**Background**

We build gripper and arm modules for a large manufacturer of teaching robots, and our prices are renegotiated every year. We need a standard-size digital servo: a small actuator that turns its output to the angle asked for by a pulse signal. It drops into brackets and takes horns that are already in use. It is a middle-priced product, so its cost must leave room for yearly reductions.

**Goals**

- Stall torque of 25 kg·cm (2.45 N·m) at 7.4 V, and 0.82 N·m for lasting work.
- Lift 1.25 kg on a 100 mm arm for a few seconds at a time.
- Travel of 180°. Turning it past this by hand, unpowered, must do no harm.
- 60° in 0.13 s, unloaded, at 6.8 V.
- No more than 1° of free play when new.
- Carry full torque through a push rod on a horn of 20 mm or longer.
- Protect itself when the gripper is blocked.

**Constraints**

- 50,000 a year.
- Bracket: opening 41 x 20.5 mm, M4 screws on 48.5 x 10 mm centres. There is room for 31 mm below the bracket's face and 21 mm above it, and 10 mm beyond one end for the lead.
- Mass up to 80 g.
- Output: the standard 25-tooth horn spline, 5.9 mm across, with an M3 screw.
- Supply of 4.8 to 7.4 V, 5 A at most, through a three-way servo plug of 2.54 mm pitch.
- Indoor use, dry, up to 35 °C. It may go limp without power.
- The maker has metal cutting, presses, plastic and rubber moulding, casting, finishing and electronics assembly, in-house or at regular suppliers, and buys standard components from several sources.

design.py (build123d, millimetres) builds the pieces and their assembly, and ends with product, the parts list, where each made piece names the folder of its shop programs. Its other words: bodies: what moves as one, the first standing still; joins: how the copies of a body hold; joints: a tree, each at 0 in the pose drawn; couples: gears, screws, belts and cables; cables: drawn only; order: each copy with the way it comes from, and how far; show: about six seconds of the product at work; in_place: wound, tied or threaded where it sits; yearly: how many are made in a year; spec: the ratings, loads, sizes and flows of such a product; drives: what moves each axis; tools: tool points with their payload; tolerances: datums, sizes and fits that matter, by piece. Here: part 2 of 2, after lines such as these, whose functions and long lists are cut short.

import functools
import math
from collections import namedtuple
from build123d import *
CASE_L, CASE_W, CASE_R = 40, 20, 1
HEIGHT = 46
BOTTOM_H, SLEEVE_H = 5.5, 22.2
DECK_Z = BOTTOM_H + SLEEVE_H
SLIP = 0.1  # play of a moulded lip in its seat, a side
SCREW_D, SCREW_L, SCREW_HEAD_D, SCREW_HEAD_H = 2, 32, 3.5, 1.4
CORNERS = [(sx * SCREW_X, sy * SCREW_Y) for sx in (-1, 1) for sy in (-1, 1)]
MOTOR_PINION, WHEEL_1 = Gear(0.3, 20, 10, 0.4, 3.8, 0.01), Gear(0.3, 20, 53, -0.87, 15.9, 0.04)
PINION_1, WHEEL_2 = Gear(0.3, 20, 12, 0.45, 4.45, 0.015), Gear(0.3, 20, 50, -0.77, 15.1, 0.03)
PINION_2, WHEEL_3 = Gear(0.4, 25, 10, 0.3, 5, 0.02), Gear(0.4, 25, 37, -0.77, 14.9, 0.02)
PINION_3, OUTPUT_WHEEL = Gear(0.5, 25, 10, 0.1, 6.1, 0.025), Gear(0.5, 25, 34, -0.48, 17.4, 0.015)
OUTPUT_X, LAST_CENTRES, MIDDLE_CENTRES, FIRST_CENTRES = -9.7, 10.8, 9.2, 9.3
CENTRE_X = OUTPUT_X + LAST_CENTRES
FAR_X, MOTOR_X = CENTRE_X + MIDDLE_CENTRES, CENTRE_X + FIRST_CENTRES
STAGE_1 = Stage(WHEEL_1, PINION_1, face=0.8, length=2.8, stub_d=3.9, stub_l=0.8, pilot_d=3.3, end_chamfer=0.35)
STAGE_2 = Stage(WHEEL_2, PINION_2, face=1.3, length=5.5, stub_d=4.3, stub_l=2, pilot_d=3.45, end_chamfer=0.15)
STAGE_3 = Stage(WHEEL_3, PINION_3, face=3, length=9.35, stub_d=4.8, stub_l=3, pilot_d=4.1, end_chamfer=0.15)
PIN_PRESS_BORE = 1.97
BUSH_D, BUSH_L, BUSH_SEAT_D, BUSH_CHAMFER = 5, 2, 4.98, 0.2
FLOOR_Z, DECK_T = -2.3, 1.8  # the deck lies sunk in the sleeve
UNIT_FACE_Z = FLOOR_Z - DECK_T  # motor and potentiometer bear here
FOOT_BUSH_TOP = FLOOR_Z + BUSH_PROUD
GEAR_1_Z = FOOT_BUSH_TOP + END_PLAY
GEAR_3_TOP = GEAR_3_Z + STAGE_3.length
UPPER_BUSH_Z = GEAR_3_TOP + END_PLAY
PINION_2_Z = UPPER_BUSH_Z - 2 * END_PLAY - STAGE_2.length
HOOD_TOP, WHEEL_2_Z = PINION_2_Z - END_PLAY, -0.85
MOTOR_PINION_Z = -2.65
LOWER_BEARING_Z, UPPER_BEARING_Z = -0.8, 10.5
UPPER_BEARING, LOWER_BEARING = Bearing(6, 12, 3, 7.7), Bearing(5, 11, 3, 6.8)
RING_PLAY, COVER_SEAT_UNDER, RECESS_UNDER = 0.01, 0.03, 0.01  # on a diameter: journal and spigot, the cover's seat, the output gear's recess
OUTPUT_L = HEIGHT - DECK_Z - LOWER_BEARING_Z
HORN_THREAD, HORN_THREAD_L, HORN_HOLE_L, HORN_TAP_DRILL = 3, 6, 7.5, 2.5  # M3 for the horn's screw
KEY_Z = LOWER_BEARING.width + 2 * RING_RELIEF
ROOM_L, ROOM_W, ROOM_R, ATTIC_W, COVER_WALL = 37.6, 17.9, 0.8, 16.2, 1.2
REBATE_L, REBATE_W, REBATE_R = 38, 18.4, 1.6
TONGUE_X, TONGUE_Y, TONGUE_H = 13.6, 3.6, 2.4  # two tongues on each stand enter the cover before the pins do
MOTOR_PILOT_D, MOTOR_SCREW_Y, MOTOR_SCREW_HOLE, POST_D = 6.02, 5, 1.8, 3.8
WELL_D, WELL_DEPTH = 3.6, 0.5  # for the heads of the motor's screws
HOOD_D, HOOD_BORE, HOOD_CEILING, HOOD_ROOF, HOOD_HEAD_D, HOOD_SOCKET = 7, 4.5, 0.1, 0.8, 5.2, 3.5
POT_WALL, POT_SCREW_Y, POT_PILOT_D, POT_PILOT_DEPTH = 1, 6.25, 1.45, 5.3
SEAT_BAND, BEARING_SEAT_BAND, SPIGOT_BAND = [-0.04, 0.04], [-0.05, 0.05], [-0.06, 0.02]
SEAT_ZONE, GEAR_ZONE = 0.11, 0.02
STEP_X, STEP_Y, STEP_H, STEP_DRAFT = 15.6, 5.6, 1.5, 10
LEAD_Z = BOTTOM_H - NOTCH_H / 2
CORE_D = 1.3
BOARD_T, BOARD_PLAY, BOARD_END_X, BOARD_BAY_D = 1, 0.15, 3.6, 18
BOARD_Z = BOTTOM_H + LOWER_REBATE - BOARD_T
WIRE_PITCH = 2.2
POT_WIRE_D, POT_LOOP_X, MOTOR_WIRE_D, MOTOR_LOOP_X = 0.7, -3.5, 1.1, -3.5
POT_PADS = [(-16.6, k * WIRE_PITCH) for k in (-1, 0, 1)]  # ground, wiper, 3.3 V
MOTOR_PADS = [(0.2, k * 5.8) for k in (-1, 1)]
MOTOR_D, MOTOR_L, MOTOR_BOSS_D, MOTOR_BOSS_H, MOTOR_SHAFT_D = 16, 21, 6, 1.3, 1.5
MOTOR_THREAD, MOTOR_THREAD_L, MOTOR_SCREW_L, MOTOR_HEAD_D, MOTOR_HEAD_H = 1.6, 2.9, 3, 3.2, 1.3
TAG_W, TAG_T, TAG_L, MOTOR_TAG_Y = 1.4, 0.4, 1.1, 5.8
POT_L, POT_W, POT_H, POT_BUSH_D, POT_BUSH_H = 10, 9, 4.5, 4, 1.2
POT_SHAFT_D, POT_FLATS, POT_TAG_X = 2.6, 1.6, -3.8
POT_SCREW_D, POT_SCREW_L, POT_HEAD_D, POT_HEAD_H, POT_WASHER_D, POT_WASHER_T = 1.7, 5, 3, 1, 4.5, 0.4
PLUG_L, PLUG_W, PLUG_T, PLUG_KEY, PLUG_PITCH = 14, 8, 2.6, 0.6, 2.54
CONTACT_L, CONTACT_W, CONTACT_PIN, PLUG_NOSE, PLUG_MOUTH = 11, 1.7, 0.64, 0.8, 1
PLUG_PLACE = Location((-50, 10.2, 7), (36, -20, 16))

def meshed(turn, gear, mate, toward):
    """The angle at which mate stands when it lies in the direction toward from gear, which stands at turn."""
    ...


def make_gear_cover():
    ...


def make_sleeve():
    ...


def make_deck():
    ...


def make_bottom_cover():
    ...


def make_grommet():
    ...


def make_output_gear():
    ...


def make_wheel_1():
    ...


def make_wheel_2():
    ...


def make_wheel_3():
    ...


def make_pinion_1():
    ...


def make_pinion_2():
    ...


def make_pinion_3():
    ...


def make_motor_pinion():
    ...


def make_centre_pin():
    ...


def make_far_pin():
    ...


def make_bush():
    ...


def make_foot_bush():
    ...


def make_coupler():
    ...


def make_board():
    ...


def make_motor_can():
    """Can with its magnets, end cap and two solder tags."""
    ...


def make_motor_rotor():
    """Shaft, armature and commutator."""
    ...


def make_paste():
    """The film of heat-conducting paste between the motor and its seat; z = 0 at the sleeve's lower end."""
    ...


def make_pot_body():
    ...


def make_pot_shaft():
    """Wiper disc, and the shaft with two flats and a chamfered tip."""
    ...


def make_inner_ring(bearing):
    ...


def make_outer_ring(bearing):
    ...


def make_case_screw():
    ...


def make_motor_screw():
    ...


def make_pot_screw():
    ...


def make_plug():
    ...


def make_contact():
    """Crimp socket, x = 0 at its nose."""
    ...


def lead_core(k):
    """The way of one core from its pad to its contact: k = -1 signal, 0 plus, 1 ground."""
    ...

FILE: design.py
def pot_wire(k):
    """It lies in a loop, so that the board can be drawn out of the sleeve."""
    x, y, z = OUTPUT_X + POT_TAG_X, k * WIRE_PITCH, DECK_Z + UNIT_FACE_Z - POT_H - TAG_L
    pad_x, top = POT_PADS[k + 1][0], BOARD_Z + BOARD_T
    r = (z - top) / 4
    return [((x, y, z), (0, 0, -1)), ((x + r, y, z - r), (1, 0, 0)), ((POT_LOOP_X, y, z - r), (1, 0, 0)), ((POT_LOOP_X + r, y, z - 2 * r), (0, 0, -1)),
            ((POT_LOOP_X, y, top + r), (-1, 0, 0)), ((pad_x + r, y, top + r), (-1, 0, 0)), ((pad_x, y, top), (0, 0, -1))]


def motor_wire(side):
    """It crosses to the other side in a flat loop under the board, the one wire outside the other."""
    y, low, r = side * MOTOR_TAG_Y, DECK_Z + UNIT_FACE_Z - MOTOR_L - MOTOR_WIRE_D / 2 - SLIP, 3.2 * MOTOR_WIRE_D
    pad_x, pad_y = MOTOR_PADS[side < 0]
    loop_x, high = MOTOR_LOOP_X - (side > 0) * 1.2 * MOTOR_WIRE_D, BOARD_Z - r
    return [((MOTOR_X - TAG_T / 2, y, low), (-1, 0, 0)), ((loop_x, y, low), (-1, 0, 0)), ((loop_x - MOTOR_TAG_Y, 0, (low + high) / 2), (0, -side, 0.15)),
            ((loop_x, pad_y, high), (1, 0, 0)), ((pad_x - r, pad_y, high), (1, 0, 0)), ((pad_x, pad_y, BOARD_Z), (0, 0, 1))]


def cable(d, finish, way):
    return {"d": d, "finish": finish, "through": [["case", list(at), list(heading)] for at, heading in way]}


# ---- Where the gears stand, tooth in gap, with the output at neutral
TURN_3 = meshed(0, OUTPUT_WHEEL, PINION_3, 0)
TURN_2 = meshed(TURN_3, WHEEL_3, PINION_2, 0)
TURN_1 = meshed(TURN_2, WHEEL_2, PINION_1, 180)
TURN_MOTOR = meshed(TURN_1, WHEEL_1, MOTOR_PINION, 0)


def on_deck(x, z, turn=0, y=0):
    return Location((x, y, DECK_Z + z), (0, 0, turn))


if __name__ == "__main__":
    flip = Rot(180, 0, 0)
    bush, contact = make_bush(), make_contact()
    case_screw, motor_screw, pot_screw = make_case_screw(), make_motor_screw(), make_pot_screw()
    assembly = Compound(children=[
        Location((0, 0, BOTTOM_H)) * make_sleeve(),  # Sleeve-1
        on_deck(0, 0) * make_gear_cover(),  # Gear cover-1
        Location((0, 0, 0)) * make_bottom_cover(),  # Bottom cover-1
        on_deck(0, 0) * make_deck(),  # Deck-1
        on_deck(OUTPUT_X, LOWER_BEARING_Z) * make_output_gear(),  # Output gear-1
        on_deck(OUTPUT_X, LOWER_BEARING_Z + KEY_Z) * make_coupler(),  # Coupler-1
        on_deck(OUTPUT_X, UPPER_BEARING_Z) * make_inner_ring(UPPER_BEARING),  # Upper inner ring-1
        on_deck(OUTPUT_X, UPPER_BEARING_Z) * make_outer_ring(UPPER_BEARING),  # Upper outer ring-1
        on_deck(OUTPUT_X, LOWER_BEARING_Z) * make_inner_ring(LOWER_BEARING),  # Lower inner ring-1
        on_deck(OUTPUT_X, LOWER_BEARING_Z) * make_outer_ring(LOWER_BEARING),  # Lower outer ring-1
        on_deck(CENTRE_X, GEAR_1_Z, TURN_1) * make_wheel_1(),  # First wheel-1
        on_deck(CENTRE_X, GEAR_1_Z, TURN_1) * make_pinion_1(),  # First pinion-1
        on_deck(FAR_X, WHEEL_2_Z, TURN_2) * make_wheel_2(),  # Second wheel-1
        on_deck(FAR_X, PINION_2_Z, TURN_2) * make_pinion_2(),  # Second pinion-1
        on_deck(CENTRE_X, GEAR_3_TOP, TURN_3) * flip * make_wheel_3(),  # Third wheel-1
        on_deck(CENTRE_X, GEAR_3_TOP, TURN_3) * flip * make_pinion_3(),  # Third pinion-1
        on_deck(MOTOR_X, MOTOR_PINION_Z, TURN_MOTOR) * make_motor_pinion(),  # Motor pinion-1
        on_deck(CENTRE_X, FOOT_BUSH_TOP - BUSH_L) * make_centre_pin(),  # Centre pin-1
        on_deck(FAR_X, HOOD_TOP - HOOD_SOCKET) * make_far_pin(),  # Far pin-1
        on_deck(CENTRE_X, FOOT_BUSH_TOP) * flip * make_foot_bush(),  # Foot bush-1
        *[on_deck(x, UPPER_BUSH_Z) * bush for x in (CENTRE_X, FAR_X)],  # Bush
        on_deck(MOTOR_X, UNIT_FACE_Z) * make_motor_can(),  # Motor can-1
        on_deck(MOTOR_X, UNIT_FACE_Z) * make_motor_rotor(),  # Motor rotor-1
        Location((MOTOR_X, 0, BOTTOM_H)) * make_paste(),  # Thermal paste-1
        on_deck(OUTPUT_X, UNIT_FACE_Z) * make_pot_body(),  # Potentiometer-1
        on_deck(OUTPUT_X, UNIT_FACE_Z) * make_pot_shaft(),  # Potentiometer shaft-1
        Location((0, 0, BOARD_Z)) * make_board(),  # Control board-1
        Location((-CASE_L / 2, 0, LEAD_Z)) * make_grommet(),  # Grommet-1
        PLUG_PLACE * make_plug(),  # Plug-1
        *[PLUG_PLACE * Pos(PLUG_L - PLUG_NOSE, k * PLUG_PITCH) * contact for k in (-1, 0, 1)],  # Plug contact
        *[on_deck(MOTOR_X, FLOOR_Z - WELL_DEPTH, y=side * MOTOR_SCREW_Y) * motor_screw for side in (-1, 1)],  # Motor screw
        *[on_deck(OUTPUT_X, UNIT_FACE_Z - POT_H, y=side * POT_SCREW_Y) * flip * pot_screw for side in (-1, 1)],  # Potentiometer screw
        *[Location((x, y, STEP_H)) * flip * case_screw for x, y in CORNERS],  # Case screw
    ])

UP, DOWN = [0, 0, 1], [0, 0, -1]
STALL_TORQUE = 2.45  # N m: 13.2 mN m behind lead and bridge x 278 x 0.67
MOTOR = "brushed DC motor 16 x 21, 7.4 V, 1.5 ohm, 23400 rpm, 13.5 mNm and 4.9 A at stall"
POT = "servo potentiometer 5 kohm linear, 330 degrees of track, no end stops"
UPPER = "ball bearing MR126, open, 6 x 12 x 3, 290 N static"
LOWER = "ball bearing 618/5, open, 5 x 11 x 3, 276 N static"
PLUG = "JR servo plug for DC power and signal, 3-way 2.54, with crimp sockets, 5 A peak"


def made(folder, material, finish, **more):
    return {"folder": folder, "material": material, "finish": finish, **more}


def bought(name, material, finish, grams, **more):
    return {"bought": name, "material": material, "finish": finish, "grams": grams, **more}


def thread(male, d, pitch, start, end, y=0):
    return {"male": male, "d": d, "pitch": pitch, "from": [0, y, start], "to": [0, y, end]}


def hinge(name, body, x, **more):
    return {"name": name, "type": "hinge", "on": "case", "moves": body, "at": [x, 0, DECK_Z], "axis": UP, **more}


def mesh(follower, driver, pinion, wheel, between):
    return {"follows": follower, "drive": driver, "ratio": -wheel.teeth / pinion.teeth, "between": between}


def put(copies, way, travel):
    return {"put": copies, "from": way, "travel": travel}


def axle_seat(x, d, z, band=SEAT_BAND):
    return {"at": [x, 0, z], "d": d, "size": band, "position": SEAT_ZONE}


def runs_true(stage):
    """The teeth of a wheel lie true to its broached hole."""
    return {"features": [{"at": [0, 0, stage.face / 2], "d": stage.wheel.tip_d, "position": GEAR_ZONE}]}


def copies(name, count):
    return [f"{name}-{k + 1}" for k in range(count)]


product = {
    "name": "Standard digital servo, 25 kg.cm, 180 degrees",
    "yearly": 50000,
    "pieces": {
        "Sleeve": made("sleeve", "aluminium 6063-T6", "#d81b4f anodised aluminium"),
        "Gear cover": made("gear_cover", "PA6-GF30", "black plastic"),
        "Bottom cover": made("bottom_cover", "PA6-GF30", "black plastic"),
        "Deck": made("deck", "PA6-GF30", "black plastic"),
        "Output gear": made("output_gear", "brass C360", "brass", threads=[thread(False, HORN_THREAD, 0.5, OUTPUT_L, OUTPUT_L - HORN_THREAD_L)]),
        "Coupler": made("coupler", "acetal (POM)", "white plastic", flexible=True),
        "First wheel": made("first_wheel", "brass C360", "brass"),
        "Second wheel": made("second_wheel", "brass C360", "brass"),
        "Third wheel": made("third_wheel", "brass C360", "brass"),
        "First pinion": made("first_pinion", "alloy steel 42CrMo4", "steel"),
        "Second pinion": made("second_pinion", "alloy steel 42CrMo4", "steel"),
        "Third pinion": made("third_pinion", "alloy steel 42CrMo4", "steel"),
        "Motor pinion": made("motor_pinion", "brass C360", "brass"),
        "Centre pin": made("centre_pin", "bearing steel 100Cr6", "steel"),
        "Far pin": made("far_pin", "bearing steel 100Cr6", "steel"),
        "Bush": made("bush", "brass C360", "brass"),
        "Foot bush": made("foot_bush", "brass C360", "brass"),
        "Control board": made("control_board", "FR4", "green plastic"),
        "Grommet": made("grommet", "rubber EPDM", "black rubber"),
        "Motor can": bought(MOTOR, "steel", "zinc steel", 13, threads=[thread(False, MOTOR_THREAD, 0.35, 0, -MOTOR_THREAD_L, side * MOTOR_SCREW_Y) for side in (-1, 1)]),
        "Motor rotor": bought(MOTOR, "steel", "copper", 7),
        "Thermal paste": bought("silicone thermal paste, 1 W/mK", "silicone", "white plastic", 0.1),
        "Potentiometer": bought(POT, "PBT", "black plastic", 0.9),
        "Potentiometer shaft": bought(POT, "PBT", "black plastic", 0.2),
        "Upper inner ring": bought(UPPER, "steel", "steel", 0.4),
        "Upper outer ring": bought(UPPER, "steel", "steel", 0.9),
        "Lower inner ring": bought(LOWER, "steel", "steel", 0.3),
        "Lower outer ring": bought(LOWER, "steel", "steel", 0.85),
        "Plug": bought(PLUG, "PA6", "black plastic", 0.25),
        "Plug contact": bought(PLUG, "phosphor bronze", "brass", 0.08),
        "Motor screw": bought("pan-head screw ISO 7045 M1.6 x 3 with a locking patch", "steel", "zinc steel", 0.1, threads=[thread(True, MOTOR_THREAD, 0.35, 0, -MOTOR_SCREW_L)]),
        "Potentiometer screw": bought("washer-head thread-forming screw PWB 1.7 x 5", "steel", "zinc steel", 0.17, threads=[thread(True, POT_SCREW_D, -0.6, 0, -POT_SCREW_L)]),
        "Case screw": bought("pan-head thread-forming screw PB 2 x 32, nickel plated", "steel", "chrome", 0.8, threads=[thread(True, SCREW_D, -0.6, 10 - SCREW_L, -SCREW_L)]),
    },
    "bodies": {
        "case": ["Sleeve-1"],
        "output": ["Output gear-1", "Coupler-1", "Upper inner ring-1", "Lower outer ring-1", "Potentiometer shaft-1"],
        "third gear": ["Third wheel-1", "Third pinion-1"],
        "second gear": ["Second wheel-1", "Second pinion-1"],
        "first gear": ["First wheel-1", "First pinion-1"],
        "rotor": ["Motor rotor-1", "Motor pinion-1"],
    },
    # The bearings' inner rings, board and grommet are shut in by the case; the paste clings.
    "joins": [
        ["First pinion-1", "First wheel-1", "press"],
        ["Second pinion-1", "Second wheel-1", "press"],
        ["Third pinion-1", "Third wheel-1", "press"],
        ["Motor rotor-1", "Motor pinion-1", "press"],
        ["Coupler-1", "Output gear-1", "press"],
        ["Potentiometer shaft-1", "Coupler-1", "clamp"],
        ["Upper outer ring-1", "Gear cover-1", "press"],
        ["Lower outer ring-1", "Output gear-1", "press"],
        ["Foot bush-1", "Deck-1", "press"],
        ["Centre pin-1", "Foot bush-1", "press"],
        ["Far pin-1", "Deck-1", "press"],
        ["Bush-1", "Gear cover-1", "press"],
        ["Bush-2", "Gear cover-1", "press"],
        ["Deck-1", "Gear cover-1", "press"],
    ],
    # The output has no stop: its range is the controller's, and the potentiometer reads 75 degrees beyond each end.
    "joints": [
        hinge("output", "output", OUTPUT_X, range=[-90, 90]),
        hinge("third gear", "third gear", CENTRE_X),
        hinge("second gear", "second gear", FAR_X),
        hinge("first gear", "first gear", CENTRE_X),
        hinge("rotor", "rotor", MOTOR_X),
    ],
    "couples": [
        mesh("third gear", "output", PINION_3, OUTPUT_WHEEL, ["Third pinion-1", "Output gear-1"]),
        mesh("second gear", "third gear", PINION_2, WHEEL_3, ["Second pinion-1", "Third wheel-1"]),
        mesh("first gear", "second gear", PINION_1, WHEEL_2, ["First pinion-1", "Second wheel-1"]),
        mesh("rotor", "first gear", MOTOR_PINION, WHEEL_1, ["Motor pinion-1", "First wheel-1"]),
    ],
    # The peak holds at 7.4 V, the speed at 6.8 V without load.
    "drives": [{"joint": "output", "by": ["Motor can-1", "Motor rotor-1"], "rated": 0.82, "peak": STALL_TORQUE, "speed": 460, "brake": False}],
    "tools": [{"on": "Output gear-1", "at": [OUTPUT_X, 0, HEIGHT], "payload_kg": 1.25}],
    # Supply: 4.8 to 7.4 V, 5 A at most, from outside through the plug and the red and brown cores (22 AWG) to J1.
    # 3.3 V, 10 mA: from the regulator U2 to the controller U1 and, at RV1, to the potentiometer.
    # Motor, 4.75 A at stall: H-bridge Q1 to Q4 (12 A), which drives, coasts or brakes; pads M1, two wires of 24 AWG to its tags.
    # Position: the potentiometer's wiper, pads RV1, the controller's ADC; three wires of 30 AWG. An open wiper reads 0 V, and the motor coasts.
    # Command: the orange core, J1, the controller's interrupt pin. It has no holding brake or stop button: a stop cuts the supply.
    # Heat leaves by the motor's seat and the sleeve, about 3 W for good. U1 reads the motor's current at two shunts, holds it under 5 A, and after 2 s
    # without movement cuts it back to 1.4 A (2.9 W); it shuts the bridge off while the thermistor RT1 beside the motor is over 70 C.
    "cables": [
        *[cable(CORE_D, finish, lead_core(k)) for k, finish in ((-1, "#f5a020 plastic"), (0, "#d4202a plastic"), (1, "#5a3028 plastic"))],
        *[cable(POT_WIRE_D, "#e03a1e plastic", pot_wire(k)) for k in (-1, 0, 1)],
        *[cable(MOTOR_WIRE_D, "#e03a1e plastic", motor_wire(side)) for side in (-1, 1)],
    ],
    # The potentiometer's wires are soldered to it on the bench, and reach 20 out of the sleeve, where they are soldered to the board with the lead, the grommet
    # already on it, and the motor's wires; the motor's tags stand clear under the sleeve. The potentiometer is set to mid-track by its reading, which lays its flats
    # along x, and the output gear comes with its slot that way. Left out: these wires, and grease on teeth and pins
    "order": [
        {"group": "gear 1", "steps": [{"put": ["First wheel-1"]}, put(["First pinion-1"], UP, 5)]},
        {"group": "gear 2", "steps": [{"put": ["Second wheel-1"]}, put(["Second pinion-1"], UP, 6)]},
        {"group": "gear 3", "steps": [{"put": ["Third pinion-1"]}, put(["Third wheel-1"], UP, 6)]},
        {"group": "motor", "steps": [{"put": ["Motor can-1", "Motor rotor-1"]}, put(["Motor pinion-1"], UP, 6)]},
        {"group": "output", "steps": [
            {"put": ["Output gear-1"]},
            put(["Coupler-1"], DOWN, 8),
            put(["Lower inner ring-1", "Lower outer ring-1"], DOWN, 6),
        ]},
        {"group": "cover", "steps": [{"put": ["Gear cover-1"]}, put(copies("Bush", 2), DOWN, 15), put(["Upper inner ring-1", "Upper outer ring-1"], DOWN, 16)]},
        {"group": "deck", "steps": [
            {"put": ["Deck-1"]},
            put(["Foot bush-1"], UP, 12),
            put(["Far pin-1"], UP, 12),
            put(["@gear 1"], [0, -1, 0], 20),
            put(["Centre pin-1"], UP, 18),
            put(["@motor"], DOWN, 12),
            put(copies("Motor screw", 2), UP, 15),
            put(["Potentiometer-1", "Potentiometer shaft-1"], DOWN, 16),
            put(copies("Potentiometer screw", 2), DOWN, 10),
        ]},
        {"put": ["Sleeve-1"]},
        {"put": ["Thermal paste-1"], "in_place": "poured"},
        put(["@deck"], UP, 30),
        put(["@gear 2"], UP, 16),
        put(["@output"], UP, 18),
        put(["@gear 3"], UP, 20),
        put(["@cover"], UP, 22),
        put(["Control board-1"], DOWN, 10),
        put(["Grommet-1"], DOWN, 8),
        put(["Bottom cover-1"], DOWN, 10),
        put(copies("Case screw", 4), DOWN, 35),
        put(["Plug-1", *copies("Plug contact", 3)], UP, 20),
    ],
    # The moulds are corrected until the axles' seats lie within these bands. Each wheel is hobbed on an arbor in its broached hole,
    # whose lands centre it on the stub; a pinion's stub and bore are cut in one chucking.
    "tolerances": {
        "Deck": {
            "datums": [[CENTRE_X, BUSH_D, FLOOR_Z], [CENTRE_X, 0, FLOOR_Z - DECK_T / 2], [CENTRE_X, REBATE_W / 2 - SLIP, FLOOR_Z - DECK_T / 2]],
            "features": [
                axle_seat(OUTPUT_X, LOWER_BEARING.bore - RING_PLAY, 0, SPIGOT_BAND),
                axle_seat(CENTRE_X, BUSH_SEAT_D, FLOOR_Z - DECK_T / 2),
                axle_seat(FAR_X, PIN_PRESS_BORE, HOOD_TOP - HOOD_SOCKET / 2),
                axle_seat(MOTOR_X, MOTOR_PILOT_D, UNIT_FACE_Z + MOTOR_BOSS_H / 2),
            ],
        },
        "Gear cover": {
            "datums": [[0, (CASE_W + ROOM_W) / 4, 0], [CENTRE_X, 0, UPPER_BUSH_Z + BUSH_L / 2], [CENTRE_X, ROOM_W / 2, TONGUE_H / 2]],
            "features": [
                axle_seat(OUTPUT_X, UPPER_BEARING.outside - COVER_SEAT_UNDER, UPPER_BEARING_Z + UPPER_BEARING.width / 2, BEARING_SEAT_BAND),
                *[axle_seat(x, BUSH_SEAT_D, UPPER_BUSH_Z + BUSH_L / 2) for x in (CENTRE_X, FAR_X)],
            ],
        },
        "First wheel": runs_true(STAGE_1),
        "Second wheel": runs_true(STAGE_2),
        "Third wheel": runs_true(STAGE_3),
    },
    "show": [
        {"move": {"output": 90}, "seconds": 1.2},
        {"move": {"output": -90}, "seconds": 2},
        {"move": {"output": 45}, "seconds": 1.4},
        {"move": {"output": -30}, "seconds": 0.8},
        {"move": {"output": 0}, "seconds": 0.6},
    ],
    "spec": {
        "grams": 68,
        "size": [None, None, HEIGHT],
        "volts": 7.4,
        "mates": [["Output gear-1", "M3"]],
        # At stall a rod on a horn of 20 pulls the spline sideways.
        "loads": [{"joint": "output", "newton_metres": STALL_TORQUE}, {"on": "Output gear-1", "newtons": 122, "way": [0, 1, 0], "at": [OUTPUT_X, 0, HEIGHT - 2]}],
    },
}
